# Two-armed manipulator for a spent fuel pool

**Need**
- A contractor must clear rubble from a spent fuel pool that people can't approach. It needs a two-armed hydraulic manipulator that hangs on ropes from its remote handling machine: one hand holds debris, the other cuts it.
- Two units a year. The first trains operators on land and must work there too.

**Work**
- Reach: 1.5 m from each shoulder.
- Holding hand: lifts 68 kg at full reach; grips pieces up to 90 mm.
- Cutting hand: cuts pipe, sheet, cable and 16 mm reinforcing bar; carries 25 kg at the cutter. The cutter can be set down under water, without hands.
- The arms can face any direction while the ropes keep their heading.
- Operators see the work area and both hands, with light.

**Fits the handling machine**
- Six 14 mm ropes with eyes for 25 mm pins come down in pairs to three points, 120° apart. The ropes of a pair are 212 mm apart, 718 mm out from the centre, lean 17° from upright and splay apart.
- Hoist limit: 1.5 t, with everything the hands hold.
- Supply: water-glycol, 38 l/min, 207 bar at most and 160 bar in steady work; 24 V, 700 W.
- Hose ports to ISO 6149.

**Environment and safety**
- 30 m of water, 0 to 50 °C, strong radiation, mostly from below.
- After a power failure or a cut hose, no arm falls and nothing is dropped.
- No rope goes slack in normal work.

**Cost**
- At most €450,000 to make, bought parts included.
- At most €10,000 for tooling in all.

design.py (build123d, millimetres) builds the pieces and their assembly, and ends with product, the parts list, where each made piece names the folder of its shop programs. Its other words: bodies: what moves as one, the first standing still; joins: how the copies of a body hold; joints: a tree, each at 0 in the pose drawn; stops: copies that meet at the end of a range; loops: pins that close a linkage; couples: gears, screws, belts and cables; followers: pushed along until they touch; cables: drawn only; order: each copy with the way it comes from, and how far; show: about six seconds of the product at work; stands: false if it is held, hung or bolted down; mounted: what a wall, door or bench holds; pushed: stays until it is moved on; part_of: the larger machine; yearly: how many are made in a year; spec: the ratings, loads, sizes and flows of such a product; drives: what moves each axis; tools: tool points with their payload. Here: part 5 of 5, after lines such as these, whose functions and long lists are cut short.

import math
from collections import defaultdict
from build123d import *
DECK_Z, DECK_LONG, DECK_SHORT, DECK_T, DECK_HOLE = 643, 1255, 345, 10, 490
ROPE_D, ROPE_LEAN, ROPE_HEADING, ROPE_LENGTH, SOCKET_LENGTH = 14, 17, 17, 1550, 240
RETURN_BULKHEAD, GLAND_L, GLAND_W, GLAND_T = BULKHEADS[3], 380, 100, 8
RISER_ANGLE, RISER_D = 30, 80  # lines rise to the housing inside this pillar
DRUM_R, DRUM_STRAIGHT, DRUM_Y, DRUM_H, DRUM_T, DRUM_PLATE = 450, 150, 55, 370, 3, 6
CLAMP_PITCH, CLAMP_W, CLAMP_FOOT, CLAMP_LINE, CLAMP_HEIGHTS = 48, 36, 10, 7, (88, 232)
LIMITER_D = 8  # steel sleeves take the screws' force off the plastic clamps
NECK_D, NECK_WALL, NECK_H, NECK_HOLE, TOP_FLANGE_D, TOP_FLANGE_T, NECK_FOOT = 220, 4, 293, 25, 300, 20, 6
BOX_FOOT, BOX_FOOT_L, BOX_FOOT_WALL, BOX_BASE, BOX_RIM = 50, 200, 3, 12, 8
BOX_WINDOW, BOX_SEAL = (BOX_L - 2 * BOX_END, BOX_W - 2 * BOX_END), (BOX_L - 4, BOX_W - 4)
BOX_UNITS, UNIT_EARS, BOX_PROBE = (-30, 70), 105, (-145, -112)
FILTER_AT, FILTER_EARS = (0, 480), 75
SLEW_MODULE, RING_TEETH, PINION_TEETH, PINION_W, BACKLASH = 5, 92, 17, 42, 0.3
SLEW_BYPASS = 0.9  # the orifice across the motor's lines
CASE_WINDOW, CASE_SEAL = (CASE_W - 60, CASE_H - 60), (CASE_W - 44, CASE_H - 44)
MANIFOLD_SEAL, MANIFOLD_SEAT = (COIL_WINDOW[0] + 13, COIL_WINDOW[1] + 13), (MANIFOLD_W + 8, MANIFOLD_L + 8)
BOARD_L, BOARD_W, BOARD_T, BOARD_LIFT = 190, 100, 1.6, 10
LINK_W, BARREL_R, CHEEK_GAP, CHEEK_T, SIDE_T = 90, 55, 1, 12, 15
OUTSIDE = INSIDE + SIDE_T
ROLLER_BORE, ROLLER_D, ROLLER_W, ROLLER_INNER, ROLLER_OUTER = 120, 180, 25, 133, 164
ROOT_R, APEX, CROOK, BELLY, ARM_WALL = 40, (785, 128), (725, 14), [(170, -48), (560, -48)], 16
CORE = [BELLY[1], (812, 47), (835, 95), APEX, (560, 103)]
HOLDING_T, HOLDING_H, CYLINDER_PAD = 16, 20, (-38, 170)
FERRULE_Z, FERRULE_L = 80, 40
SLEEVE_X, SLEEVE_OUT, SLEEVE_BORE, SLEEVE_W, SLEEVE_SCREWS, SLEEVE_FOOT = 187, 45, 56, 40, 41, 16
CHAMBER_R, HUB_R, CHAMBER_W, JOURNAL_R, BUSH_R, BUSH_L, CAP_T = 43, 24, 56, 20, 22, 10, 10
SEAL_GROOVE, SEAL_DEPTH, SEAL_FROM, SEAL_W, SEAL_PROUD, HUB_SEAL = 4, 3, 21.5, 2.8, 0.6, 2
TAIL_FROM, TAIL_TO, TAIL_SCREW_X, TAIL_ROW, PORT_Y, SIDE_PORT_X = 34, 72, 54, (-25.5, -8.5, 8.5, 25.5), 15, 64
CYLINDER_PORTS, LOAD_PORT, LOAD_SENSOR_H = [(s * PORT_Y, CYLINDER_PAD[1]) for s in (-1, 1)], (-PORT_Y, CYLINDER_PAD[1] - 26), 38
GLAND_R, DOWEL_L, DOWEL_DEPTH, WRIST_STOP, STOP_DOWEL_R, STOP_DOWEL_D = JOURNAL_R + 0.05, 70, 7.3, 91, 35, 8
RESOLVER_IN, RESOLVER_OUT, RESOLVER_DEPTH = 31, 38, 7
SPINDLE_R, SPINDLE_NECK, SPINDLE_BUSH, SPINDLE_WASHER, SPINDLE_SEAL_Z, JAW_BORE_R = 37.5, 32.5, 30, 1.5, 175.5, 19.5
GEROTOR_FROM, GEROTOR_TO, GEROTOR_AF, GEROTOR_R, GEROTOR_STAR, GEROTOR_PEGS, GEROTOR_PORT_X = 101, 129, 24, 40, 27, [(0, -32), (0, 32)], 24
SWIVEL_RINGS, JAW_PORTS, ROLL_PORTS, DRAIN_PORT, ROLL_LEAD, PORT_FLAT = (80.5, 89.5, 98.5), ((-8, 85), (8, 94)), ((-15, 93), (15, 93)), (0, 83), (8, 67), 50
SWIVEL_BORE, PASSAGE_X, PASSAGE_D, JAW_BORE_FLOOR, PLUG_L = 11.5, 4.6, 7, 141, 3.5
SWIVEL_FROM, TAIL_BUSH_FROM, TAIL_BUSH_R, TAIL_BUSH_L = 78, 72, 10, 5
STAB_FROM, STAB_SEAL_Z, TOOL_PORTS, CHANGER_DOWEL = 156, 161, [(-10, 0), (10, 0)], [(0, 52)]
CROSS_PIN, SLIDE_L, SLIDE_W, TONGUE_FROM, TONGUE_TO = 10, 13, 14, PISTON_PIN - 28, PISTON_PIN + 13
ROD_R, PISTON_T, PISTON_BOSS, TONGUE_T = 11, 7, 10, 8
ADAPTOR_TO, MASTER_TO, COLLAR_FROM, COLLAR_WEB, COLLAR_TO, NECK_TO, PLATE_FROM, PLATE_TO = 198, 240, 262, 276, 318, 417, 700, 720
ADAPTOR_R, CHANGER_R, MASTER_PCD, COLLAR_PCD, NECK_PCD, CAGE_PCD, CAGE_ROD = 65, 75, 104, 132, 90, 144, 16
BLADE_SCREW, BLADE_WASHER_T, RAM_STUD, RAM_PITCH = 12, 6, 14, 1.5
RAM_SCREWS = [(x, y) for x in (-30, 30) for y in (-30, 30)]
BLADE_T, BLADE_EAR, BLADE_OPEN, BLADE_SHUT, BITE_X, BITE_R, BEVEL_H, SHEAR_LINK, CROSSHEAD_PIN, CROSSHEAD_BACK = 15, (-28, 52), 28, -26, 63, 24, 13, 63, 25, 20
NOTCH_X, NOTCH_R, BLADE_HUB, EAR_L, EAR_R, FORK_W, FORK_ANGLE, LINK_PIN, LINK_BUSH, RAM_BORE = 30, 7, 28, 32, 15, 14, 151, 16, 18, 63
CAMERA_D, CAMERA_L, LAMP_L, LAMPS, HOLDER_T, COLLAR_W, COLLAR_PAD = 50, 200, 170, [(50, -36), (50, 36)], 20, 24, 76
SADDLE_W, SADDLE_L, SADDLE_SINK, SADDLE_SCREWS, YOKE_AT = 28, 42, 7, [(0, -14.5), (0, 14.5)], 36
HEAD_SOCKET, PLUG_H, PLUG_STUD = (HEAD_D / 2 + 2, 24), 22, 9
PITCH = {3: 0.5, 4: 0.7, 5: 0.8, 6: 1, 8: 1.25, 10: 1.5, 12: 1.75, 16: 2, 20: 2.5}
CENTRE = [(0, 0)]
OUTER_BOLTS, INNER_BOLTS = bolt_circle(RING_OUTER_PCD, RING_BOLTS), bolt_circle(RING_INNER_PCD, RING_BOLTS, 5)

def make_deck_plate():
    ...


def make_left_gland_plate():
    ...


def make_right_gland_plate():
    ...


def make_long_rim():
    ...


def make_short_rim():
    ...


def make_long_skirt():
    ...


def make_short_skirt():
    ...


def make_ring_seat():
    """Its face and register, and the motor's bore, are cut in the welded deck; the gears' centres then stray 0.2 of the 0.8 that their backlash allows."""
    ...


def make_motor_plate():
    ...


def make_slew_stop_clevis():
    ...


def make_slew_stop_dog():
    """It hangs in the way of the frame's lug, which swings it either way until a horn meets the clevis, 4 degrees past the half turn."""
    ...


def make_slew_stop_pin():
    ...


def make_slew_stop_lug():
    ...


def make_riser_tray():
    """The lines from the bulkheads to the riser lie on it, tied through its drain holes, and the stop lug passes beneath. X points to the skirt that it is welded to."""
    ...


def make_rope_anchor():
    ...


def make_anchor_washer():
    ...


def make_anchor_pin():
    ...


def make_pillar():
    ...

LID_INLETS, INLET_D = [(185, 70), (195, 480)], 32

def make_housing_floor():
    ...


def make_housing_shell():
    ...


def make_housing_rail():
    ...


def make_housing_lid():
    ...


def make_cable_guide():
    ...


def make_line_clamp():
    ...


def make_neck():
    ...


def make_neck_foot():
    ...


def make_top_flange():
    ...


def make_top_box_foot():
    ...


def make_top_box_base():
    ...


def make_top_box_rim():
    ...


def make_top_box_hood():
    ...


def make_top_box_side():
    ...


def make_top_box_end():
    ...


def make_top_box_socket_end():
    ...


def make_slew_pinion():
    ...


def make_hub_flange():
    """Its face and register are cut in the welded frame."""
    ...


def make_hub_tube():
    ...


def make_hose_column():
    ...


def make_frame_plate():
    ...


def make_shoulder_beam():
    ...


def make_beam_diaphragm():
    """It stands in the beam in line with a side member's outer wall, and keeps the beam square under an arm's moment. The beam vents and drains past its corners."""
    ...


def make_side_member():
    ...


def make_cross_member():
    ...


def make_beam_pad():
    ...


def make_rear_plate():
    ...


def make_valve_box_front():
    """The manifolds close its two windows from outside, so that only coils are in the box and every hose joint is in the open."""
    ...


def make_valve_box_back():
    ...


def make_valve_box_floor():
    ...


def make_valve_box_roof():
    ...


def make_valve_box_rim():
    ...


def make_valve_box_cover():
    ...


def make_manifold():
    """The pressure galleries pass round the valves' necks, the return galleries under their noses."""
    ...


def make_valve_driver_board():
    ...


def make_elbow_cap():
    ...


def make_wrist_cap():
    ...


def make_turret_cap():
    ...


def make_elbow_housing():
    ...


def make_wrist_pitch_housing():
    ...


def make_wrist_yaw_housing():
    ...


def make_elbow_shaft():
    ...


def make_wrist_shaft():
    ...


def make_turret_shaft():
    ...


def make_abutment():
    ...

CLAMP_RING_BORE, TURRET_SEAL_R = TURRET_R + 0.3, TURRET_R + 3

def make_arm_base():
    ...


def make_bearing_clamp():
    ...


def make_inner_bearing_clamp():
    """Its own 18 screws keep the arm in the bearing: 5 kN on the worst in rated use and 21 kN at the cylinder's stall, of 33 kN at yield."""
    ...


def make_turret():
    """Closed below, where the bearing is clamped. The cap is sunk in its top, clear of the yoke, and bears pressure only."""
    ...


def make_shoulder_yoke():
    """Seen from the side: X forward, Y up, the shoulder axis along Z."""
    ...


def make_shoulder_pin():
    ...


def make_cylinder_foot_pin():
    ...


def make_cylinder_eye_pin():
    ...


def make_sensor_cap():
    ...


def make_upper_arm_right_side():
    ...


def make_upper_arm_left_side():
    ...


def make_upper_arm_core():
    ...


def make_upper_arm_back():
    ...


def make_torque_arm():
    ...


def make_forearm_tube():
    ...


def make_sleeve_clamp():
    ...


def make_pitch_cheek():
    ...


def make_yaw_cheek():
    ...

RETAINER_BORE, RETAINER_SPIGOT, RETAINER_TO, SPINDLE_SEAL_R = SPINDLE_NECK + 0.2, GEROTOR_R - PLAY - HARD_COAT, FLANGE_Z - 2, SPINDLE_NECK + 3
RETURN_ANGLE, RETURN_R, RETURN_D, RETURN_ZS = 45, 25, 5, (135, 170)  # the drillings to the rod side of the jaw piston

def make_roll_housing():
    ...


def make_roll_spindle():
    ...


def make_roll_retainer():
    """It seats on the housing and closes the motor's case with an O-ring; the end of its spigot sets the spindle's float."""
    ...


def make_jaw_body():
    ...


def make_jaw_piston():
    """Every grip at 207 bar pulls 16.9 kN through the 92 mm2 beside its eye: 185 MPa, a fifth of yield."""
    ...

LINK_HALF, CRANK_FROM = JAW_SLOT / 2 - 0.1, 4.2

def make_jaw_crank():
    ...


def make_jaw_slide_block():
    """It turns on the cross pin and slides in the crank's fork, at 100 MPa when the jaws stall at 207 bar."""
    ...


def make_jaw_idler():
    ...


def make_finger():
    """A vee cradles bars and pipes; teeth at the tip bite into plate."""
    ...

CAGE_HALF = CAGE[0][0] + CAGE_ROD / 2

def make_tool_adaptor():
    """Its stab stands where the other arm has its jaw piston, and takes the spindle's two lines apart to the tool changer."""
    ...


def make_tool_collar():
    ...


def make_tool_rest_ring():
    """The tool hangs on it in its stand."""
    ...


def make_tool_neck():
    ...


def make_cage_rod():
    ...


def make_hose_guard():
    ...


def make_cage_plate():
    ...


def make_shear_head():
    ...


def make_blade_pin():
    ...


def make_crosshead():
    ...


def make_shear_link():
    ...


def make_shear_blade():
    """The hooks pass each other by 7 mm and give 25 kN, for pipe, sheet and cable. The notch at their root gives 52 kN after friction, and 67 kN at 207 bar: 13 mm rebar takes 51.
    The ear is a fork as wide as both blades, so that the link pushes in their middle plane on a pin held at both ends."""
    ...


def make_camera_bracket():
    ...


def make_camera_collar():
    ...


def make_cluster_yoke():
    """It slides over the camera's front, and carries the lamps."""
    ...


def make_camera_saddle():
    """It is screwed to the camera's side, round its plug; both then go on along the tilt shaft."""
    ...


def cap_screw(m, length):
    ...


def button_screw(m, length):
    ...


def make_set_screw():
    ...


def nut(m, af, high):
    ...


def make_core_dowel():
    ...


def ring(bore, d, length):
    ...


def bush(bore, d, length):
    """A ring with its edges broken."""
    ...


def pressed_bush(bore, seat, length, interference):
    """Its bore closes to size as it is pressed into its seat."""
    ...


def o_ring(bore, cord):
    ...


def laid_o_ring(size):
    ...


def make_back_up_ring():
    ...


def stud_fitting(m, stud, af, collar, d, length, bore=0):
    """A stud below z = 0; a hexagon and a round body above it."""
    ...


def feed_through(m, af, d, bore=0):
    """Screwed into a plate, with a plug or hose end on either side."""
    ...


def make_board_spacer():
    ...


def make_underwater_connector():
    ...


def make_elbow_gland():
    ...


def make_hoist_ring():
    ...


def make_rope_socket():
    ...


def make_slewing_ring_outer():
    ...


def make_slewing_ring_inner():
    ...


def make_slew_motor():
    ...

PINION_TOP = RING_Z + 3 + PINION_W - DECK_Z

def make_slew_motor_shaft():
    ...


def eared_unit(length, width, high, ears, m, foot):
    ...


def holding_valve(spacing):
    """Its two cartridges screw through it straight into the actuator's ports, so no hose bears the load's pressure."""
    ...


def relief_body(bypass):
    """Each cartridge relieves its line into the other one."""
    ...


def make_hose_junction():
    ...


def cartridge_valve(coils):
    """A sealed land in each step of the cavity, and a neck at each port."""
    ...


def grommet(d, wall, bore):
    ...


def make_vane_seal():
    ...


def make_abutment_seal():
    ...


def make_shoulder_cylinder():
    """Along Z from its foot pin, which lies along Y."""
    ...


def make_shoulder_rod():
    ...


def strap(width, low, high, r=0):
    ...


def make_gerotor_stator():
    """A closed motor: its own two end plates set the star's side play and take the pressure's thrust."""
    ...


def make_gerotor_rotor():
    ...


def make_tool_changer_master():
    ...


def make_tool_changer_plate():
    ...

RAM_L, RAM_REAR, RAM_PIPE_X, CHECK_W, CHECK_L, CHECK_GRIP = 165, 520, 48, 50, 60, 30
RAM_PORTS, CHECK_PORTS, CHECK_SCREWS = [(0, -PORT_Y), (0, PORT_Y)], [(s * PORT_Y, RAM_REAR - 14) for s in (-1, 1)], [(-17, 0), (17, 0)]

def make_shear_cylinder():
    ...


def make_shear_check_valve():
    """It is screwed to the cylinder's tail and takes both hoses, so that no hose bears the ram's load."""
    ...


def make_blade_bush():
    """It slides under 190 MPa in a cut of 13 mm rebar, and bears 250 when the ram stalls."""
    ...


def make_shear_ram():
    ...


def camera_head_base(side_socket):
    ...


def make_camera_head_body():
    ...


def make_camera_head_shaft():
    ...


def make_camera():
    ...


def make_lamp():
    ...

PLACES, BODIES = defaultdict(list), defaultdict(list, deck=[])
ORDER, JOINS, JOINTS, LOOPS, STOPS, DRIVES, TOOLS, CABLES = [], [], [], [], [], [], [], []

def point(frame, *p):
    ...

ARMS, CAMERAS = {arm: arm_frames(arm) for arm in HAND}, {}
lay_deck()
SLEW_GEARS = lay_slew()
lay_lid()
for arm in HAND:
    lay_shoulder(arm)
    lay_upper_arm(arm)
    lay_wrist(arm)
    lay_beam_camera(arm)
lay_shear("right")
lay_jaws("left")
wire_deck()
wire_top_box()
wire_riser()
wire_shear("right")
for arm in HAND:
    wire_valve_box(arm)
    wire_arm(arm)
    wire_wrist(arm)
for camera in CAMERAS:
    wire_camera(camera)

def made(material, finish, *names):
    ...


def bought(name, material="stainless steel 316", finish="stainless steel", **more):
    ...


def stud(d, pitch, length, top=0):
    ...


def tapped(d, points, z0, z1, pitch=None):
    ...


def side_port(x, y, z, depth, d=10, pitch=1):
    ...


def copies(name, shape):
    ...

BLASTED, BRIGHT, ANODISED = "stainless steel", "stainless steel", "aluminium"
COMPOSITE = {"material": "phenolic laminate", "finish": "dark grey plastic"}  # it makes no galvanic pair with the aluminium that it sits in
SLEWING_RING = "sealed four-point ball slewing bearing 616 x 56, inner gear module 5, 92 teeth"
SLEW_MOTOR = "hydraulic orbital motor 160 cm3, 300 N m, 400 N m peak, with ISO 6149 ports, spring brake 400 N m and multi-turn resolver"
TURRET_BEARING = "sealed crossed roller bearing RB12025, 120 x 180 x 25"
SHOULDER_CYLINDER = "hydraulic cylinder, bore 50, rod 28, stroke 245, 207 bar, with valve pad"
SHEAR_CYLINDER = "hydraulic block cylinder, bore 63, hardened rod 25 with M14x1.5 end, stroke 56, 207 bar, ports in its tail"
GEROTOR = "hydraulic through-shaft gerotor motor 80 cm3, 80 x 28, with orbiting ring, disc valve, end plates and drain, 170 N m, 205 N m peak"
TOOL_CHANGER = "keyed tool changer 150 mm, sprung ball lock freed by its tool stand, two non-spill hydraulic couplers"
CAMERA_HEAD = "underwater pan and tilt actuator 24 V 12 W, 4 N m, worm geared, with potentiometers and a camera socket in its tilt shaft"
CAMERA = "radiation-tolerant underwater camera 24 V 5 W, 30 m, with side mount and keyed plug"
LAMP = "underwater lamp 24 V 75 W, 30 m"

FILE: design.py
# Screws are of high-strength stainless, 900 MPa yield, and every one is set with thread lock; the ISO 2338 dowels are hardened too
# Vane, abutment and hub seals are faced with PTFE, and the sealing cover has a steel core
PIECES = {
    **made("stainless steel 304", BLASTED, "Deck plate", "Long rim", "Short rim", "Long skirt", "Short skirt", "Ring seat", "Motor plate", "Pillar", "Housing floor",
           "Housing shell", "Housing rail", "Housing lid", "Cable guide", "Neck", "Top flange", "Top box foot", "Top box base", "Top box rim", "Top box hood",
           "Top box end", "Top box socket end", "Hub flange", "Hub tube", "Hose column", "Frame plate", "Shoulder beam", "Side member", "Cross member", "Beam pad",
           "Rear plate", "Valve box front", "Valve box back", "Valve box floor", "Valve box roof", "Valve box rim", "Valve box cover", "Bearing clamp", "Inner bearing clamp",
           "Hose guard", "Top box side", "Left gland plate", "Right gland plate", "Slew stop clevis", "Slew stop dog", "Slew stop lug", "Riser tray", "Neck foot", "Beam diaphragm"),
    **made("stainless steel 316", BRIGHT, "Rope anchor", "Anchor washer", "Cage rod", "Jaw body", "Manifold"),
    **made("stainless steel 420", BRIGHT, "Anchor pin", "Slew pinion", "Elbow shaft", "Wrist shaft", "Turret shaft", "Shoulder pin", "Cylinder foot pin",
           "Cylinder eye pin", "Roll spindle", "Jaw piston", "Jaw crank", "Jaw idler", "Finger", "Crosshead", "Shear link", "Blade pin", "Slew stop pin",
           "Elbow cap", "Wrist cap", "Turret cap"),
    **made("stainless steel 420", "white paint", "Shear head", "Shear blade"),
    **made("phosphor bronze", "bronze", "Jaw slide block"),
    **made("aluminium 7075-T6", ANODISED, "Arm base", "Turret", "Shoulder yoke", "Elbow housing", "Wrist pitch housing", "Wrist yaw housing", "Abutment",
           "Pitch cheek", "Yaw cheek", "Roll housing", "Roll retainer", "Tool adaptor", "Cage plate", "Torque arm"),
    **made("aluminium 6061-T6", ANODISED, "Upper arm right side", "Upper arm left side", "Upper arm core", "Upper arm back", "Forearm tube", "Tool collar", "Tool rest ring",
           "Camera bracket", "Camera collar", "Cluster yoke", "Camera saddle"),
    **made("aluminium 6061-T6", "#14171c paint", "Tool neck", "Sensor cap"),
    **made("acetal (POM)", "#d8d4c0 plastic", "Line clamp"),
    **made("acetal (POM)", "black plastic", "Sleeve clamp"),
    **made("FR4", "green plastic", "Valve driver board"),
    "Screw M3x6": bought("ISO4762 M3x6"),
    "Screw M4x12": bought("ISO4762 M4x12"),
    "Screw M5x16": bought("ISO4762 M5x16"),
    "Screw M5x30": bought("ISO4762 M5x30"),
    "Screw M5x40": bought("ISO4762 M5x40"),
    "Screw M6x16": bought("ISO4762 M6x16"),
    "Screw M6x20": bought("ISO4762 M6x20"),
    "Screw M6x30": bought("ISO4762 M6x30"),
    "Screw M8x25": bought("ISO4762 M8x25"),
    "Screw M8x100": bought("ISO4762 M8x100"),
    "Screw M12x25": bought("ISO4762 M12x25"),
    "Screw M12x40": bought("ISO4762 M12x40"),
    "Screw M12x55": bought("ISO4762 M12x55"),
    "Screw M12x65": bought("ISO4762 M12x65"),
    "Screw M16x45": bought("ISO4762 M16x45"),
    "Button screw M6x25": bought("ISO7380 M6x25"),
    "Button screw M8x20 with thread lock": bought("ISO7380 M8x20"),
    "Button screw M12x20 with thread lock": bought("hexagon socket button head screw M12 x 20", threads=[stud(BLADE_SCREW, PITCH[BLADE_SCREW], 20)]),
    "Bolt M8x20": bought("ISO4017 M8x20"),
    "Set screw": bought("ISO4026 M6x8"),
    "Nut M10": bought("ISO4032 M10"),
    "Nut M16": bought("ISO4032 M16"),
    "Abutment dowel": bought("ISO2338 6x70", material="stainless steel 420"),
    "Flange dowel": bought("ISO2338 6x16", material="stainless steel 420"),
    "Yoke dowel": bought("ISO2338 10x24", material="stainless steel 420"),
    "Core dowel": bought("ISO2338 20x55", material="stainless steel 420"),
    "Jaw pin": bought("ISO2338 8x45", material="stainless steel 420"),
    "Cross pin": bought("hardened dowel pin ISO 8734 C1, 10 x 28, 50 HRC", material="stainless steel 420"),
    "Link pin": bought("hardened dowel pin ISO 8734 C1, 16 x 30, 50 HRC", material="stainless steel 420"),
    "Stop dowel": bought("hardened dowel pin ISO 8734 C1, 8 x 70, 50 HRC", material="stainless steel 420"),
    "O-ring 6x1.5": bought("ORING 6x1.5", material="rubber EPDM", finish="black rubber"),
    "O-ring 8x1.5": bought("ORING 8x1.5", material="rubber EPDM", finish="black rubber"),
    "O-ring 35x2.5": bought("ORING 35x2.5", material="rubber EPDM", finish="black rubber"),
    "O-ring 36x2.5": bought("ORING 36x2.5", material="rubber NBR", finish="black rubber"),
    "O-ring 76x2.5": bought("ORING 76x2.5", material="rubber EPDM", finish="black rubber"),
    "O-ring 87x2": bought("ORING 87x2", material="rubber EPDM", finish="black rubber"),
    "O-ring 180x2": bought("ORING 180x2", material="rubber NBR", finish="black rubber"),
    "Top box O-ring": bought("O-ring of 3 mm cord, 1,250 round", material="rubber EPDM", finish="black rubber"),
    "Valve box O-ring": bought("O-ring of 3 mm cord, 935 round", material="rubber EPDM", finish="black rubber"),
    "Manifold O-ring": bought("O-ring of 3 mm cord, 505 round", material="rubber EPDM", finish="black rubber"),
    "Pin washer": bought("end washer 8.4 x 30 x 3"),
    "Shaft washer": bought("end washer 8.4 x 50 x 3"),
    "Blade washer": bought("heavy washer DIN 7349, 13 x 30 x 6"),
    "Spacer sleeve 10": bought("spacer sleeve 6.4 x 8 x 10"),
    "Spacer sleeve 16": bought("spacer sleeve 6.4 x 8 x 16"),
    "Pivot bush": bought("PTFE-lined fabric composite bush 40 x 44 x 10", **COMPOSITE),
    "Spindle bush": bought("PTFE-lined fabric composite bush 75 x 80 x 30", **COMPOSITE),
    "Spindle tail bush": bought("PTFE-lined fabric composite bush 20 x 23 x 5", **COMPOSITE),
    "Thrust washer": bought("PTFE-lined fabric composite thrust washer 40 x 62", **COMPOSITE),
    "Joint thrust washer": bought("PTFE-lined fabric composite thrust washer 40 x 51 x 0.95", **COMPOSITE),
    "Link bush": bought("PTFE-lined bronze bush ISO 3547, 16 x 18 x 13", material="phosphor bronze", finish="bronze"),
    "Back-up ring": bought("scarf-cut back-up ring 36 x 40 x 1", material="PTFE", finish="white plastic", flexible=True),
    "Swivel seal": bought("rotary seal for a 23 bore, PTFE ring on an O-ring, 300 bar", material="rubber EPDM", finish="black rubber"),
    "Spindle thrust washer": bought("PTFE-lined fabric composite thrust washer 66 x 80 x 1.5", **COMPOSITE),
    "Spindle seal": bought("rotary seal for a 65 shaft, PTFE ring on an O-ring, 200 bar", material="rubber EPDM", finish="black rubber"),
    "Rod seal": bought("rod seal 22 x 28 x 4", material="rubber EPDM", finish="black rubber"),
    "Vane seal": bought("vane seal for a chamber 86 x 56", material="rubber EPDM", finish="black rubber"),
    "Abutment seal": bought("abutment seal for a chamber 86 x 56", material="rubber EPDM", finish="black rubber"),
    "Hub seal": bought("hub face seal 40 x 47 x 2.45", material="rubber EPDM", finish="black rubber"),  # the journal backs it; squeezed, it fills its recess
    "Sealing cover": bought("bore sealing cover 42 x 3", material="rubber EPDM", finish="black rubber"),
    "Sealing plug 4": bought("expander sealing plug 4 mm, 350 bar"),
    "Sealing plug 5": bought("short expander sealing plug 5 mm, 350 bar"),
    "Sealing plug 7": bought("short expander sealing plug 7 mm, 350 bar"),
    "Lid grommet": bought("grommet 24 x 32", material="rubber EPDM", finish="black rubber"),
    "Neck grommet": bought("grommet 20 x 25", material="rubber EPDM", finish="black rubber"),
    "Deck grommet": bought("grommet 72 x 80 for 10 mm plate", material="rubber EPDM", finish="black rubber"),
    "Floor grommet": bought("grommet 72 x 80 for 6 mm plate", material="rubber EPDM", finish="black rubber"),
    "Leak probe": bought("water leak probe 24 V, sealed stud M16x1.5", grams=60, threads=[stud(16, 1.5, 12)]),
    "Hose fitting": bought("hose end, ISO 6149 M10x1 to 1/4 inch 37 degree flare, 207 bar", threads=[stud(10, 1, 8)]),
    "Banjo fitting": bought("banjo hose end ISO 6149 M10x1, 207 bar", threads=[stud(10, 1, 8)]),
    "Port plug": bought("port plug ISO 6149 M10x1", threads=[stud(10, 1, 8)]),
    "Bulkhead fitting": bought("bulkhead hose coupling M22x1.5, bore 14, a hose end on either side", threads=[stud(22, 1.5, GLAND_T)]),
    "Bulkhead connector": bought("underwater feed-through connector M16x1.5, a keyed plug on either side", grams=180, threads=[stud(16, 1.5, GLAND_T)]),
    "Underwater connector": bought("underwater connector with plug, 37 poles, M16x1.5", grams=600, threads=[stud(16, 1.5, 10)]),
    "Elbow gland": bought("right-angle underwater connector M16x1.5", grams=70, finish="black rubber", threads=[stud(16, 1.5, BOX_BASE)]),
    "Camera plug": bought("underwater connector with plug, 8 poles, M10x1", grams=90, threads=[stud(10, 1, 9)]),
    "Wrist camera plug": bought("short underwater connector with plug, 8 poles, M10x1", grams=30, threads=[stud(10, 1, 9)]),
    "Resolver plug": bought("short underwater connector with plug, 6 poles, M10x1", grams=30, threads=[stud(10, 1, PLUG_STUD)]),
    "Landing buffer": bought("rubber buffer 40 x 16 with M10 stud", grams=45, finish="black rubber", threads=[stud(10, 1.5, 8)]),
    "Board spacer": bought("hexagon spacer M3 x 10, male and female", threads=[stud(3, 0.5, 6), *tapped(3, CENTRE, BOARD_LIFT, BOARD_LIFT - 7)]),
    "Hoist ring": bought("swivel hoist ring M16, 1.9 t", threads=[stud(16, 2, 28)]),
    "Rope socket": bought("closed swage socket for 14 mm rope", finish="blackened steel"),
    "Wire rope": bought("wire rope 14 mm, 6x36", grams=1250),
    "Slewing ring outer": bought(SLEWING_RING, grams=22000),
    "Slewing ring inner": bought(SLEWING_RING, grams=21000, threads=tapped(12, INNER_BOLTS, 0, 26)),
    "Slew motor": bought(SLEW_MOTOR, grams=9500, finish="#1c2636 paint"),
    "Slew motor shaft": bought(SLEW_MOTOR, grams=700, threads=tapped(8, CENTRE, PINION_TOP - PINION_W + 0.5, PINION_TOP - PINION_W + 22)),
    "Filter and shut-off valve": bought("pressure filter 10 micron with normally shut solenoid valve 24 V 20 W, ISO 6149 ports, 207 bar", grams=6500),
    "Terminal rail": bought("terminal block, 100 signal ways and 6 of 24 A, with fuses", grams=450, material="PA6", finish="grey plastic"),
    "Camera network switch": bought("shielded video and camera control multiplexer 24 V 10 W", grams=1800),
    "Cartridge valve": bought("proportional 4/3 cartridge valve, A and B open to T at centre, M20x1.5, two coils 24 V 0.7 A", grams=480, finish="black paint", threads=[stud(20, 1.5, 10)]),
    "Closed-centre valve": bought("proportional 4/3 cartridge valve, closed centre, M20x1.5, two coils 24 V 0.7 A", grams=480, finish="black paint", threads=[stud(20, 1.5, 10)]),
    "Cross-port relief": bought("cross-port body for two relief cartridges, 26 mm centres, 207 bar"),
    "Slew relief": bought("cross-port body for two relief cartridges, with a 0.9 mm bypass orifice, 26 mm centres, 207 bar"),
    "Relief cartridge": bought("port-mounted relief cartridge, ISO 6149 M10x1 to 1/4 inch flare, relief 207 bar", threads=[stud(10, 1, 8, -HOLDING_H)]),
    "Brake throttle": bought("one-way throttle valve, free outward, ISO 6149 M10x1 to 1/4 inch flare, 207 bar", threads=[stud(10, 1, 8)]),
    "Load sensor": bought("underwater pressure transmitter 250 bar, 24 V, 4 to 20 mA, ISO 6149 M10x1, lead with in-line plug", grams=60, threads=[stud(10, 1, 8)]),
    "Brake valve": bought("4/2 cartridge valve, sprung to open A to T, M20x1.5, one coil 24 V 0.7 A", grams=300, finish="black paint", threads=[stud(20, 1.5, 10)]),
    "Holding valve": bought("cross-pilot body for two counterbalance cartridges, 30 mm centres, 207 bar"),
    "Jaw holding valve": bought("cross-pilot body for two counterbalance cartridges, 18 mm centres, 207 bar"),
    "Holding valve cartridge": bought("port-mounted counterbalance cartridge, ISO 6149 M10x1 to 1/4 inch flare, relief 207 bar", threads=[stud(10, 1, 8, -HOLDING_H)]),
    "Hose junction": bought("junction block for two hoses and a lead, ISO 6149 ports, 207 bar", grams=650, material="aluminium 6061-T6", finish="dark grey paint"),
    "Turret bearing inner": bought(TURRET_BEARING, grams=1160, material="bearing steel 100Cr6", finish="steel"),
    "Turret bearing outer": bought(TURRET_BEARING, grams=1460, material="bearing steel 100Cr6", finish="steel"),
    "Turret seal": bought("double-acting rotary seal for a 150 shaft, PTFE ring on an O-ring, 20 bar", material="rubber NBR", finish="black rubber"),
    "Grease relief valve": bought("one-way grease relief valve, opens at 0.5 bar, ISO 6149 M10x1", threads=[stud(10, 1, 8)]),
    "Shoulder cylinder": bought(SHOULDER_CYLINDER, grams=3500, finish="dark grey paint", threads=[side_port(CYLINDER_PAD[0], *at, 10) for at in (*CYLINDER_PORTS, LOAD_PORT)]),
    "Shoulder rod": bought(SHOULDER_CYLINDER, grams=2300, finish="chrome"),
    "Ring resolver stator": bought("flat ring resolver 62 x 76, potted stator, 7 V, lead with in-line underwater plug", grams=30, finish="black plastic"),
    "Ring resolver rotor": bought("flat ring resolver 62 x 76, passive rotor", grams=30, finish="black plastic"),
    "Resolver stator": bought("frameless resolver size 15, potted stator, 7 V, lead with in-line underwater plug", grams=35, finish="copper"),
    "Resolver rotor": bought("frameless resolver size 15, passive rotor", grams=22),
    "Gerotor stator": bought(GEROTOR, grams=700),
    "Gerotor rotor": bought(GEROTOR, grams=270),
    "Tool changer master": bought(TOOL_CHANGER, grams=3600),
    "Tool changer plate": bought(TOOL_CHANGER, grams=1400, threads=tapped(10, TOOL_PORTS, COLLAR_FROM, COLLAR_FROM - 9, 1)),
    "Shear cylinder": bought(SHEAR_CYLINDER, grams=2400, material="aluminium 7075-T6", finish="aluminium", threads=tapped(8, RAM_SCREWS, PLATE_FROM, PLATE_FROM - 18) + tapped(5, CHECK_SCREWS, RAM_REAR, RAM_REAR + 13)),
    "Shear ram": bought(SHEAR_CYLINDER, material="stainless steel 420", grams=1080, finish="chrome", threads=[stud(RAM_STUD, RAM_PITCH, 16, -4)]),
    "Shear check valve": bought("dual pilot-operated check valve, face mounted, 207 bar", grams=450, material="aluminium 7075-T6", finish="aluminium",
                                threads=[side_port(CHECK_W / 2, *at, 10) for at in CHECK_PORTS]),
    "Blade bush": bought("flanged bronze bush lined with PTFE fabric, 25 x 28 x 16, 300 MPa sliding", material="phosphor bronze", finish="bronze"),
    "Camera head base": bought(CAMERA_HEAD, grams=400, threads=tapped(10, CENTRE, 0, 11, 1)),
    "Wrist camera head base": bought(CAMERA_HEAD, grams=400, threads=[side_port(HEAD_SOCKET[0], 0, HEAD_SOCKET[1], 11)]),
    "Camera head body": bought(CAMERA_HEAD, grams=1000),
    "Camera head shaft": bought(CAMERA_HEAD, grams=90),
    "Camera": bought(CAMERA, grams=750, threads=[side_port(-CAMERA_D / 2, *at, 7, 4, PITCH[4]) for at in SADDLE_SCREWS]),
    "Camera window": bought(CAMERA, grams=10, material="glass", finish="#14181c plastic"),
    "Lamp": bought(LAMP, grams=550),
    "Lamp window": bought(LAMP, grams=10, material="glass", finish="#566066 plastic"),
    "Upper arm strap": bought("band clamp 10 x 0.8 x 560 with buckle", flexible=True),
    "Forearm strap": bought("band clamp 10 x 0.8 x 420 with buckle", flexible=True),
    "Cage strap": bought("band clamp 10 x 0.8 x 480 with buckle", flexible=True),
    "Hose ferrule": bought("crimped ferrule for a 10 mm hose"),
}

if __name__ == "__main__":
    assembly = Compound(children=[
        *copies("Deck plate", make_deck_plate()),  # Deck plate
        *copies("Long rim", make_long_rim()),  # Long rim
        *copies("Short rim", make_short_rim()),  # Short rim
        *copies("Long skirt", make_long_skirt()),  # Long skirt
        *copies("Short skirt", make_short_skirt()),  # Short skirt
        *copies("Ring seat", make_ring_seat()),  # Ring seat
        *copies("Motor plate", make_motor_plate()),  # Motor plate
        *copies("Pillar", make_pillar()),  # Pillar
        *copies("Housing floor", make_housing_floor()),  # Housing floor
        *copies("Housing shell", make_housing_shell()),  # Housing shell
        *copies("Housing rail", make_housing_rail()),  # Housing rail
        *copies("Housing lid", make_housing_lid()),  # Housing lid
        *copies("Cable guide", make_cable_guide()),  # Cable guide
        *copies("Neck", make_neck()),  # Neck
        *copies("Neck foot", make_neck_foot()),  # Neck foot
        *copies("Top flange", make_top_flange()),  # Top flange
        *copies("Top box foot", make_top_box_foot()),  # Top box foot
        *copies("Top box base", make_top_box_base()),  # Top box base
        *copies("Top box rim", make_top_box_rim()),  # Top box rim
        *copies("Top box hood", make_top_box_hood()),  # Top box hood
        *copies("Top box end", make_top_box_end()),  # Top box end
        *copies("Top box socket end", make_top_box_socket_end()),  # Top box socket end
        *copies("Hub flange", make_hub_flange()),  # Hub flange
        *copies("Hub tube", make_hub_tube()),  # Hub tube
        *copies("Hose column", make_hose_column()),  # Hose column
        *copies("Frame plate", make_frame_plate()),  # Frame plate
        *copies("Shoulder beam", make_shoulder_beam()),  # Shoulder beam
        *copies("Beam diaphragm", make_beam_diaphragm()),  # Beam diaphragm
        *copies("Side member", make_side_member()),  # Side member
        *copies("Cross member", make_cross_member()),  # Cross member
        *copies("Beam pad", make_beam_pad()),  # Beam pad
        *copies("Rear plate", make_rear_plate()),  # Rear plate
        *copies("Valve box front", make_valve_box_front()),  # Valve box front
        *copies("Valve box back", make_valve_box_back()),  # Valve box back
        *copies("Valve box floor", make_valve_box_floor()),  # Valve box floor
        *copies("Valve box roof", make_valve_box_roof()),  # Valve box roof
        *copies("Valve box rim", make_valve_box_rim()),  # Valve box rim
        *copies("Valve box cover", make_valve_box_cover()),  # Valve box cover
        *copies("Top box side", make_top_box_side()),  # Top box side
        *copies("Left gland plate", make_left_gland_plate()),  # Left gland plate
        *copies("Right gland plate", make_right_gland_plate()),  # Right gland plate
        *copies("Slew stop clevis", make_slew_stop_clevis()),  # Slew stop clevis
        *copies("Slew stop dog", make_slew_stop_dog()),  # Slew stop dog
        *copies("Slew stop lug", make_slew_stop_lug()),  # Slew stop lug
        *copies("Slew stop pin", make_slew_stop_pin()),  # Slew stop pin
        *copies("Inner bearing clamp", make_inner_bearing_clamp()),  # Inner bearing clamp
        *copies("Bearing clamp", make_bearing_clamp()),  # Bearing clamp
        *copies("Hose guard", make_hose_guard()),  # Hose guard
        *copies("Riser tray", make_riser_tray()),  # Riser tray
        *copies("Rope anchor", make_rope_anchor()),  # Rope anchor
        *copies("Cage rod", make_cage_rod()),  # Cage rod
        *copies("Jaw body", make_jaw_body()),  # Jaw body
        *copies("Anchor washer", make_anchor_washer()),  # Anchor washer
        *copies("Anchor pin", make_anchor_pin()),  # Anchor pin
        *copies("Slew pinion", make_slew_pinion()),  # Slew pinion
        *copies("Elbow shaft", make_elbow_shaft()),  # Elbow shaft
        *copies("Wrist shaft", make_wrist_shaft()),  # Wrist shaft
        *copies("Turret shaft", make_turret_shaft()),  # Turret shaft
        *copies("Shoulder pin", make_shoulder_pin()),  # Shoulder pin
        *copies("Cylinder foot pin", make_cylinder_foot_pin()),  # Cylinder foot pin
        *copies("Cylinder eye pin", make_cylinder_eye_pin()),  # Cylinder eye pin
        *copies("Roll spindle", make_roll_spindle()),  # Roll spindle
        *copies("Jaw piston", make_jaw_piston()),  # Jaw piston
        *copies("Jaw crank", make_jaw_crank()),  # Jaw crank
        *copies("Jaw idler", make_jaw_idler()),  # Jaw idler
        *copies("Finger", make_finger()),  # Finger
        *copies("Crosshead", make_crosshead()),  # Crosshead
        *copies("Shear link", make_shear_link()),  # Shear link
        *copies("Blade pin", make_blade_pin()),  # Blade pin
        *copies("Shear head", make_shear_head()),  # Shear head
        *copies("Shear blade", make_shear_blade()),  # Shear blade
        *copies("Abutment", make_abutment()),  # Abutment
        *copies("Jaw slide block", make_jaw_slide_block()),  # Jaw slide block
        *copies("Arm base", make_arm_base()),  # Arm base
        *copies("Turret", make_turret()),  # Turret
        *copies("Turret cap", make_turret_cap()),  # Turret cap
        *copies("Shoulder yoke", make_shoulder_yoke()),  # Shoulder yoke
        *copies("Elbow housing", make_elbow_housing()),  # Elbow housing
        *copies("Wrist pitch housing", make_wrist_pitch_housing()),  # Wrist pitch housing
        *copies("Wrist yaw housing", make_wrist_yaw_housing()),  # Wrist yaw housing
        *copies("Elbow cap", make_elbow_cap()),  # Elbow cap
        *copies("Wrist cap", make_wrist_cap()),  # Wrist cap
        *copies("Pitch cheek", make_pitch_cheek()),  # Pitch cheek
        *copies("Yaw cheek", make_yaw_cheek()),  # Yaw cheek
        *copies("Roll housing", make_roll_housing()),  # Roll housing
        *copies("Roll retainer", make_roll_retainer()),  # Roll retainer
        *copies("Tool adaptor", make_tool_adaptor()),  # Tool adaptor
        *copies("Cage plate", make_cage_plate()),  # Cage plate
        *copies("Torque arm", make_torque_arm()),  # Torque arm
        *copies("Manifold", make_manifold()),  # Manifold
        *copies("Upper arm right side", make_upper_arm_right_side()),  # Upper arm right side
        *copies("Upper arm left side", make_upper_arm_left_side()),  # Upper arm left side
        *copies("Upper arm core", make_upper_arm_core()),  # Upper arm core
        *copies("Upper arm back", make_upper_arm_back()),  # Upper arm back
        *copies("Forearm tube", make_forearm_tube()),  # Forearm tube
        *copies("Tool collar", make_tool_collar()),  # Tool collar
        *copies("Camera bracket", make_camera_bracket()),  # Camera bracket
        *copies("Camera collar", make_camera_collar()),  # Camera collar
        *copies("Cluster yoke", make_cluster_yoke()),  # Cluster yoke
        *copies("Camera saddle", make_camera_saddle()),  # Camera saddle
        *copies("Tool rest ring", make_tool_rest_ring()),  # Tool rest ring
        *copies("Tool neck", make_tool_neck()),  # Tool neck
        *copies("Sensor cap", make_sensor_cap()),  # Sensor cap
        *copies("Line clamp", make_line_clamp()),  # Line clamp
        *copies("Sleeve clamp", make_sleeve_clamp()),  # Sleeve clamp
        *copies("Valve driver board", make_valve_driver_board()),  # Valve driver board
        *copies("Screw M3x6", cap_screw(3, 6)),  # Screw M3x6
        *copies("Screw M4x12", cap_screw(4, 12)),  # Screw M4x12
        *copies("Screw M5x16", cap_screw(5, 16)),  # Screw M5x16
        *copies("Screw M5x30", cap_screw(5, 30)),  # Screw M5x30
        *copies("Screw M5x40", cap_screw(5, 40)),  # Screw M5x40
        *copies("Screw M6x16", cap_screw(6, 16)),  # Screw M6x16
        *copies("Screw M6x20", cap_screw(6, 20)),  # Screw M6x20
        *copies("Screw M6x30", cap_screw(6, 30)),  # Screw M6x30
        *copies("Screw M8x25", cap_screw(8, 25)),  # Screw M8x25
        *copies("Screw M8x100", cap_screw(8, 100)),  # Screw M8x100
        *copies("Screw M12x25", cap_screw(12, 25)),  # Screw M12x25
        *copies("Screw M12x40", cap_screw(12, 40)),  # Screw M12x40
        *copies("Screw M12x55", cap_screw(12, 55)),  # Screw M12x55
        *copies("Screw M12x65", cap_screw(12, 65)),  # Screw M12x65
        *copies("Screw M16x45", cap_screw(16, 45)),  # Screw M16x45
        *copies("Button screw M6x25", button_screw(6, 25)),  # Button screw M6x25
        *copies("Button screw M8x20 with thread lock", button_screw(8, 20)),  # Button screw M8x20 with thread lock
        *copies("Button screw M12x20 with thread lock", button_screw(BLADE_SCREW, 20)),  # Button screw M12x20 with thread lock
        *copies("Set screw", make_set_screw()),  # Set screw
        *copies("Bolt M8x20", stud_fitting(8, 20, 13, 5.3, 8, 5.3)),  # Bolt M8x20
        *copies("Nut M10", nut(10, 16, 8.4)),  # Nut M10
        *copies("Nut M16", nut(16, 24, 14.8)),  # Nut M16
        *copies("Abutment dowel", ring(0, 6, DOWEL_L)),  # Abutment dowel
        *copies("Stop dowel", ring(0, STOP_DOWEL_D, DOWEL_L)),  # Stop dowel
        *copies("Flange dowel", ring(0, 6, 16)),  # Flange dowel
        *copies("Yoke dowel", ring(0, 10, 24)),  # Yoke dowel
        *copies("Core dowel", make_core_dowel()),  # Core dowel
        *copies("Jaw pin", ring(0, 8, 45)),  # Jaw pin
        *copies("Cross pin", ring(0, CROSS_PIN, 2 * LINK_HALF)),  # Cross pin
        *copies("Link pin", ring(0, LINK_PIN, 2 * BLADE_T)),  # Link pin
        *copies("Link bush", pressed_bush(LINK_PIN + 0.04, LINK_BUSH, FORK_W - 1, 0.05)),  # Link bush
        *copies("O-ring 6x1.5", o_ring(6, 1.5)),  # O-ring 6x1.5
        *copies("O-ring 8x1.5", o_ring(8, 1.5)),  # O-ring 8x1.5
        *copies("Swivel seal", o_ring(19.5, 2.1)),  # Swivel seal
        *copies("Back-up ring", make_back_up_ring()),  # Back-up ring
        *copies("O-ring 35x2.5", o_ring(35, 2.5)),  # O-ring 35x2.5
        *copies("O-ring 36x2.5", o_ring(36, 2.5)),  # O-ring 36x2.5
        *copies("O-ring 76x2.5", o_ring(76, 2.5)),  # O-ring 76x2.5
        *copies("O-ring 87x2", o_ring(87, 2)),  # O-ring 87x2
        *copies("O-ring 180x2", o_ring(180, 2)),  # O-ring 180x2

        *copies("Top box O-ring", laid_o_ring(BOX_SEAL)),  # Top box O-ring
        *copies("Valve box O-ring", laid_o_ring(CASE_SEAL)),  # Valve box O-ring
        *copies("Manifold O-ring", laid_o_ring(MANIFOLD_SEAL)),  # Manifold O-ring
        *copies("Pin washer", ring(8.4, 30, 3)),  # Pin washer
        *copies("Shaft washer", ring(8.4, 50, 3)),  # Shaft washer
        *copies("Blade washer", ring(13, 30, BLADE_WASHER_T)),  # Blade washer
        *copies("Spacer sleeve 10", ring(6.4, LIMITER_D, CLAMP_FOOT)),  # Spacer sleeve 10
        *copies("Spacer sleeve 16", ring(6.4, LIMITER_D, SLEEVE_FOOT)),  # Spacer sleeve 16
        *copies("Pivot bush", pressed_bush(2 * JOURNAL_R, 2 * BUSH_R, BUSH_L, 0.06)),  # Pivot bush
        *copies("Spindle bush", pressed_bush(2 * SPINDLE_R, 2 * GEROTOR_R, SPINDLE_BUSH, 0.08)),  # Spindle bush
        *copies("Spindle tail bush", pressed_bush(2 * TAIL_BUSH_R, 2 * SWIVEL_BORE, TAIL_BUSH_L, 0.05)),  # Spindle tail bush
        *copies("Thrust washer", ring(40.2, 62, 0.9)),  # Thrust washer
        *copies("Spindle thrust washer", ring(66, 2 * GEROTOR_R - 0.2, SPINDLE_WASHER)),  # Spindle thrust washer
        *copies("Joint thrust washer", ring(40.2, 51, 0.95)),  # Joint thrust washer
        *copies("Spindle seal", o_ring(2 * SPINDLE_SEAL_R - 7, 3.5)),  # Spindle seal
        *copies("Rod seal", ring(2 * ROD_R - 0.8, 2 * ROD_R + 6.2, 4)),  # Rod seal
        *copies("Vane seal", make_vane_seal()),  # Vane seal
        *copies("Abutment seal", make_abutment_seal()),  # Abutment seal
        *copies("Hub seal", ring(2 * JOURNAL_R, 2 * HUB_R - 1, HUB_SEAL + 0.45)),  # Hub seal
        *copies("Sealing cover", ring(0, 42.4, 2.6)),  # Sealing cover
        *copies("Sealing plug 4", ring(0, 4.09, 4)),  # Sealing plug 4
        *copies("Sealing plug 5", ring(0, RETURN_D + 0.09, PLUG_L)),  # Sealing plug 5
        *copies("Sealing plug 7", ring(0, PASSAGE_D + 0.09, PLUG_L)),  # Sealing plug 7
        *copies("Lid grommet", grommet(INLET_D, DRUM_PLATE, 24)),  # Lid grommet
        *copies("Neck grommet", grommet(NECK_HOLE, NECK_WALL + 1, 20)),  # Neck grommet
        *copies("Deck grommet", grommet(RISER_D, DECK_T, 72)),  # Deck grommet
        *copies("Floor grommet", grommet(RISER_D, DRUM_PLATE, 72)),  # Floor grommet
        *copies("Leak probe", stud_fitting(16, 12, 22, 8, 18, 20)),  # Leak probe
        *copies("Hose fitting", stud_fitting(10, 8, 13, 6, 11, 22, 4)),  # Hose fitting
        *copies("Banjo fitting", stud_fitting(10, 8, 13, 4, 16, 20)),  # Banjo fitting
        *copies("Port plug", stud_fitting(10, 8, 13, 4, 10, 4)),  # Port plug
        *copies("Bulkhead fitting", feed_through(22, 30, 26, 14)),  # Bulkhead fitting
        *copies("Bulkhead connector", feed_through(16, 24, 20)),  # Bulkhead connector
        *copies("Underwater connector", make_underwater_connector()),  # Underwater connector
        *copies("Elbow gland", make_elbow_gland()),  # Elbow gland
        *copies("Camera plug", stud_fitting(10, 9, 16, 22, 18, 90)),  # Camera plug
        *copies("Wrist camera plug", stud_fitting(10, 9, 13, 5, 12, 22)),  # Wrist camera plug
        *copies("Resolver plug", stud_fitting(10, PLUG_STUD, 13, 5, 11, PLUG_H)),  # Resolver plug
        *copies("Landing buffer", stud_fitting(10, 8, 17, 2, 40, 16)),  # Landing buffer
        *copies("Board spacer", make_board_spacer()),  # Board spacer
        *copies("Hoist ring", make_hoist_ring()),  # Hoist ring
        *copies("Rope socket", make_rope_socket()),  # Rope socket
        *copies("Wire rope", ring(0, ROPE_D, ROPE_LENGTH)),  # Wire rope
        *copies("Slewing ring outer", make_slewing_ring_outer()),  # Slewing ring outer
        *copies("Slewing ring inner", make_slewing_ring_inner()),  # Slewing ring inner
        *copies("Slew motor", make_slew_motor()),  # Slew motor
        *copies("Slew motor shaft", make_slew_motor_shaft()),  # Slew motor shaft
        *copies("Filter and shut-off valve", eared_unit(120, 90, 220, FILTER_EARS, 6, 14)),  # Filter and shut-off valve
        *copies("Terminal rail", eared_unit(190, 50, 34, UNIT_EARS, 4, 6)),  # Terminal rail
        *copies("Camera network switch", eared_unit(180, 90, 34, UNIT_EARS, 4, 6)),  # Camera network switch
        *copies("Cartridge valve", cartridge_valve(2)),  # Cartridge valve
        *copies("Closed-centre valve", cartridge_valve(2)),  # Closed-centre valve
        *copies("Cross-port relief", relief_body(0)),  # Cross-port relief
        *copies("Slew relief", relief_body(SLEW_BYPASS)),  # Slew relief
        *copies("Relief cartridge", stud_fitting(10, HOLDING_H + 8, 13, 6, 11, 22, 4)),  # Relief cartridge
        *copies("Brake throttle", stud_fitting(10, 8, 13, 12, 11, 22, 1)),  # Brake throttle
        *copies("Load sensor", stud_fitting(10, 8, 17, 8, 16, LOAD_SENSOR_H)),  # Load sensor
        *copies("Brake valve", cartridge_valve(1)),  # Brake valve
        *copies("Holding valve", holding_valve(2 * PORT_Y)),  # Holding valve
        *copies("Jaw holding valve", holding_valve(math.dist(*JAW_PORTS))),  # Jaw holding valve
        *copies("Holding valve cartridge", stud_fitting(10, HOLDING_H + 8, 13, 6, 11, 22, 4)),  # Holding valve cartridge
        *copies("Hose junction", make_hose_junction()),  # Hose junction
        *copies("Turret bearing inner", bush(ROLLER_BORE, 148.6, ROLLER_W)),  # Turret bearing inner
        *copies("Turret bearing outer", bush(148.7, ROLLER_D, ROLLER_W)),  # Turret bearing outer
        *copies("Turret seal", o_ring(2 * TURRET_SEAL_R - 7, 3.5)),  # Turret seal
        *copies("Grease relief valve", stud_fitting(10, 8, 13, 6, 11, 12)),  # Grease relief valve
        *copies("Shoulder cylinder", make_shoulder_cylinder()),  # Shoulder cylinder
        *copies("Shoulder rod", make_shoulder_rod()),  # Shoulder rod
        *copies("Ring resolver stator", ring(2 * RESOLVER_IN, 2 * RESOLVER_OUT, 3.5)),  # Ring resolver stator
        *copies("Ring resolver rotor", ring(2 * RESOLVER_IN, 2 * RESOLVER_OUT - 1, 4)),  # Ring resolver rotor
        *copies("Resolver stator", bush(25, 37, 9)),  # Resolver stator
        *copies("Resolver rotor", bush(12, 24.4, 9)),  # Resolver rotor
        *copies("Gerotor stator", make_gerotor_stator()),  # Gerotor stator
        *copies("Gerotor rotor", make_gerotor_rotor()),  # Gerotor rotor
        *copies("Tool changer master", make_tool_changer_master()),  # Tool changer master
        *copies("Tool changer plate", make_tool_changer_plate()),  # Tool changer plate
        *copies("Shear cylinder", make_shear_cylinder()),  # Shear cylinder
        *copies("Shear ram", make_shear_ram()),  # Shear ram
        *copies("Shear check valve", make_shear_check_valve()),  # Shear check valve
        *copies("Blade bush", make_blade_bush()),  # Blade bush
        *copies("Camera head base", camera_head_base(False)),  # Camera head base
        *copies("Wrist camera head base", camera_head_base(True)),  # Wrist camera head base
        *copies("Camera head body", make_camera_head_body()),  # Camera head body
        *copies("Camera head shaft", make_camera_head_shaft()),  # Camera head shaft
        *copies("Camera", make_camera()),  # Camera
        *copies("Camera window", ring(0, CAMERA_D - 10, 3)),  # Camera window
        *copies("Lamp", make_lamp()),  # Lamp
        *copies("Lamp window", ring(0, CAMERA_D - 10, 3)),  # Lamp window
        *copies("Upper arm strap", strap(2 * OUTSIDE, BELLY[1][1], CORE[-1][1] + 0.35)),  # Upper arm strap
        *copies("Forearm strap", strap(LINK_W, -BARREL_R, BARREL_R)),  # Forearm strap
        *copies("Cage strap", strap(2 * CAGE_HALF, -CAGE_HALF, CAGE_HALF, CAGE_ROD / 2)),  # Cage strap
        *copies("Hose ferrule", bush(10, 14, FERRULE_L)),  # Hose ferrule
    ])

product = {
    "name": "Rope-suspended dual-arm hydraulic decommissioning manipulator robot",
    "yearly": 2,
    "part_of": "remote fuel handling machine with a six-rope hoist",
    "stands": False,
    "mounted": [name for name in BODIES["deck"] if name.startswith("Wire rope")],
    "pieces": PIECES,
    "bodies": dict(BODIES),
    "joins": JOINS,  # the resolvers are bonded with retaining compound or epoxy
    "joints": JOINTS,
    "stops": STOPS,
    "loops": LOOPS,
    "couples": [SLEW_GEARS],
    "followers": [{"joint": "slew stop dog", "between": ["Slew stop dog-1", "Slew stop lug-1"], "pushed": True}],
    "drives": DRIVES,
    "tools": TOOLS,
    "cables": CABLES,
    "order": ORDER,
    "show": [
        {"move": {"jaws": 17, "shear": -19, "left shoulder yaw": -33, "left shoulder pitch": 23, "left elbow": -55, "left wrist pitch": 65, "left wrist yaw": 7, "left wrist roll": 90,
                  "right shoulder yaw": 25, "right shoulder pitch": 42, "right elbow": -9, "right wrist pitch": -65, "right wrist yaw": 3, "right wrist roll": 90}, "seconds": 1.8},
        {"move": {"left shoulder pitch": 8, "left elbow": -45, "left wrist pitch": 70, "right shoulder yaw": 31, "right shoulder pitch": 32, "right elbow": -6, "right wrist pitch": -70,
                  "left beam camera pan": 25, "right beam camera pan": -20, "left wrist camera tilt": 15, "right wrist camera tilt": -15}, "seconds": 1},
        {"move": {"jaws": 4}, "seconds": 0.5},
        {"move": {"shear": 36}, "seconds": 1},
        {"move": {"slew": 45, "left shoulder pitch": 25, "left shoulder yaw": -5, "left elbow": 0, "left wrist pitch": 0, "left wrist yaw": 25, "right shoulder yaw": -15,
                  "right shoulder pitch": 12, "right elbow": 35, "right wrist pitch": -50, "right wrist yaw": -25}, "seconds": 2},
    ],
    "spec": {"grams": 1100000, "volts": 24, "watts": 700, "depth_m": 30, "use": "wet", "celsius": [0, 50],
             "loads": [{"in": f"{name}-1", "bar": 207} for name in ("Elbow housing", "Turret", "Roll spindle", "Manifold")],
             "flows": [{"of": "water-glycol", "bar": 207, "bore": 3, "in": point(ARMS["left"]["forearm"], TAIL_TO + 20, 0, z), "out": point(ARMS["left"]["forearm"], HUB_R + 4, 0, z)} for z in (-PORT_Y, PORT_Y)]},
}
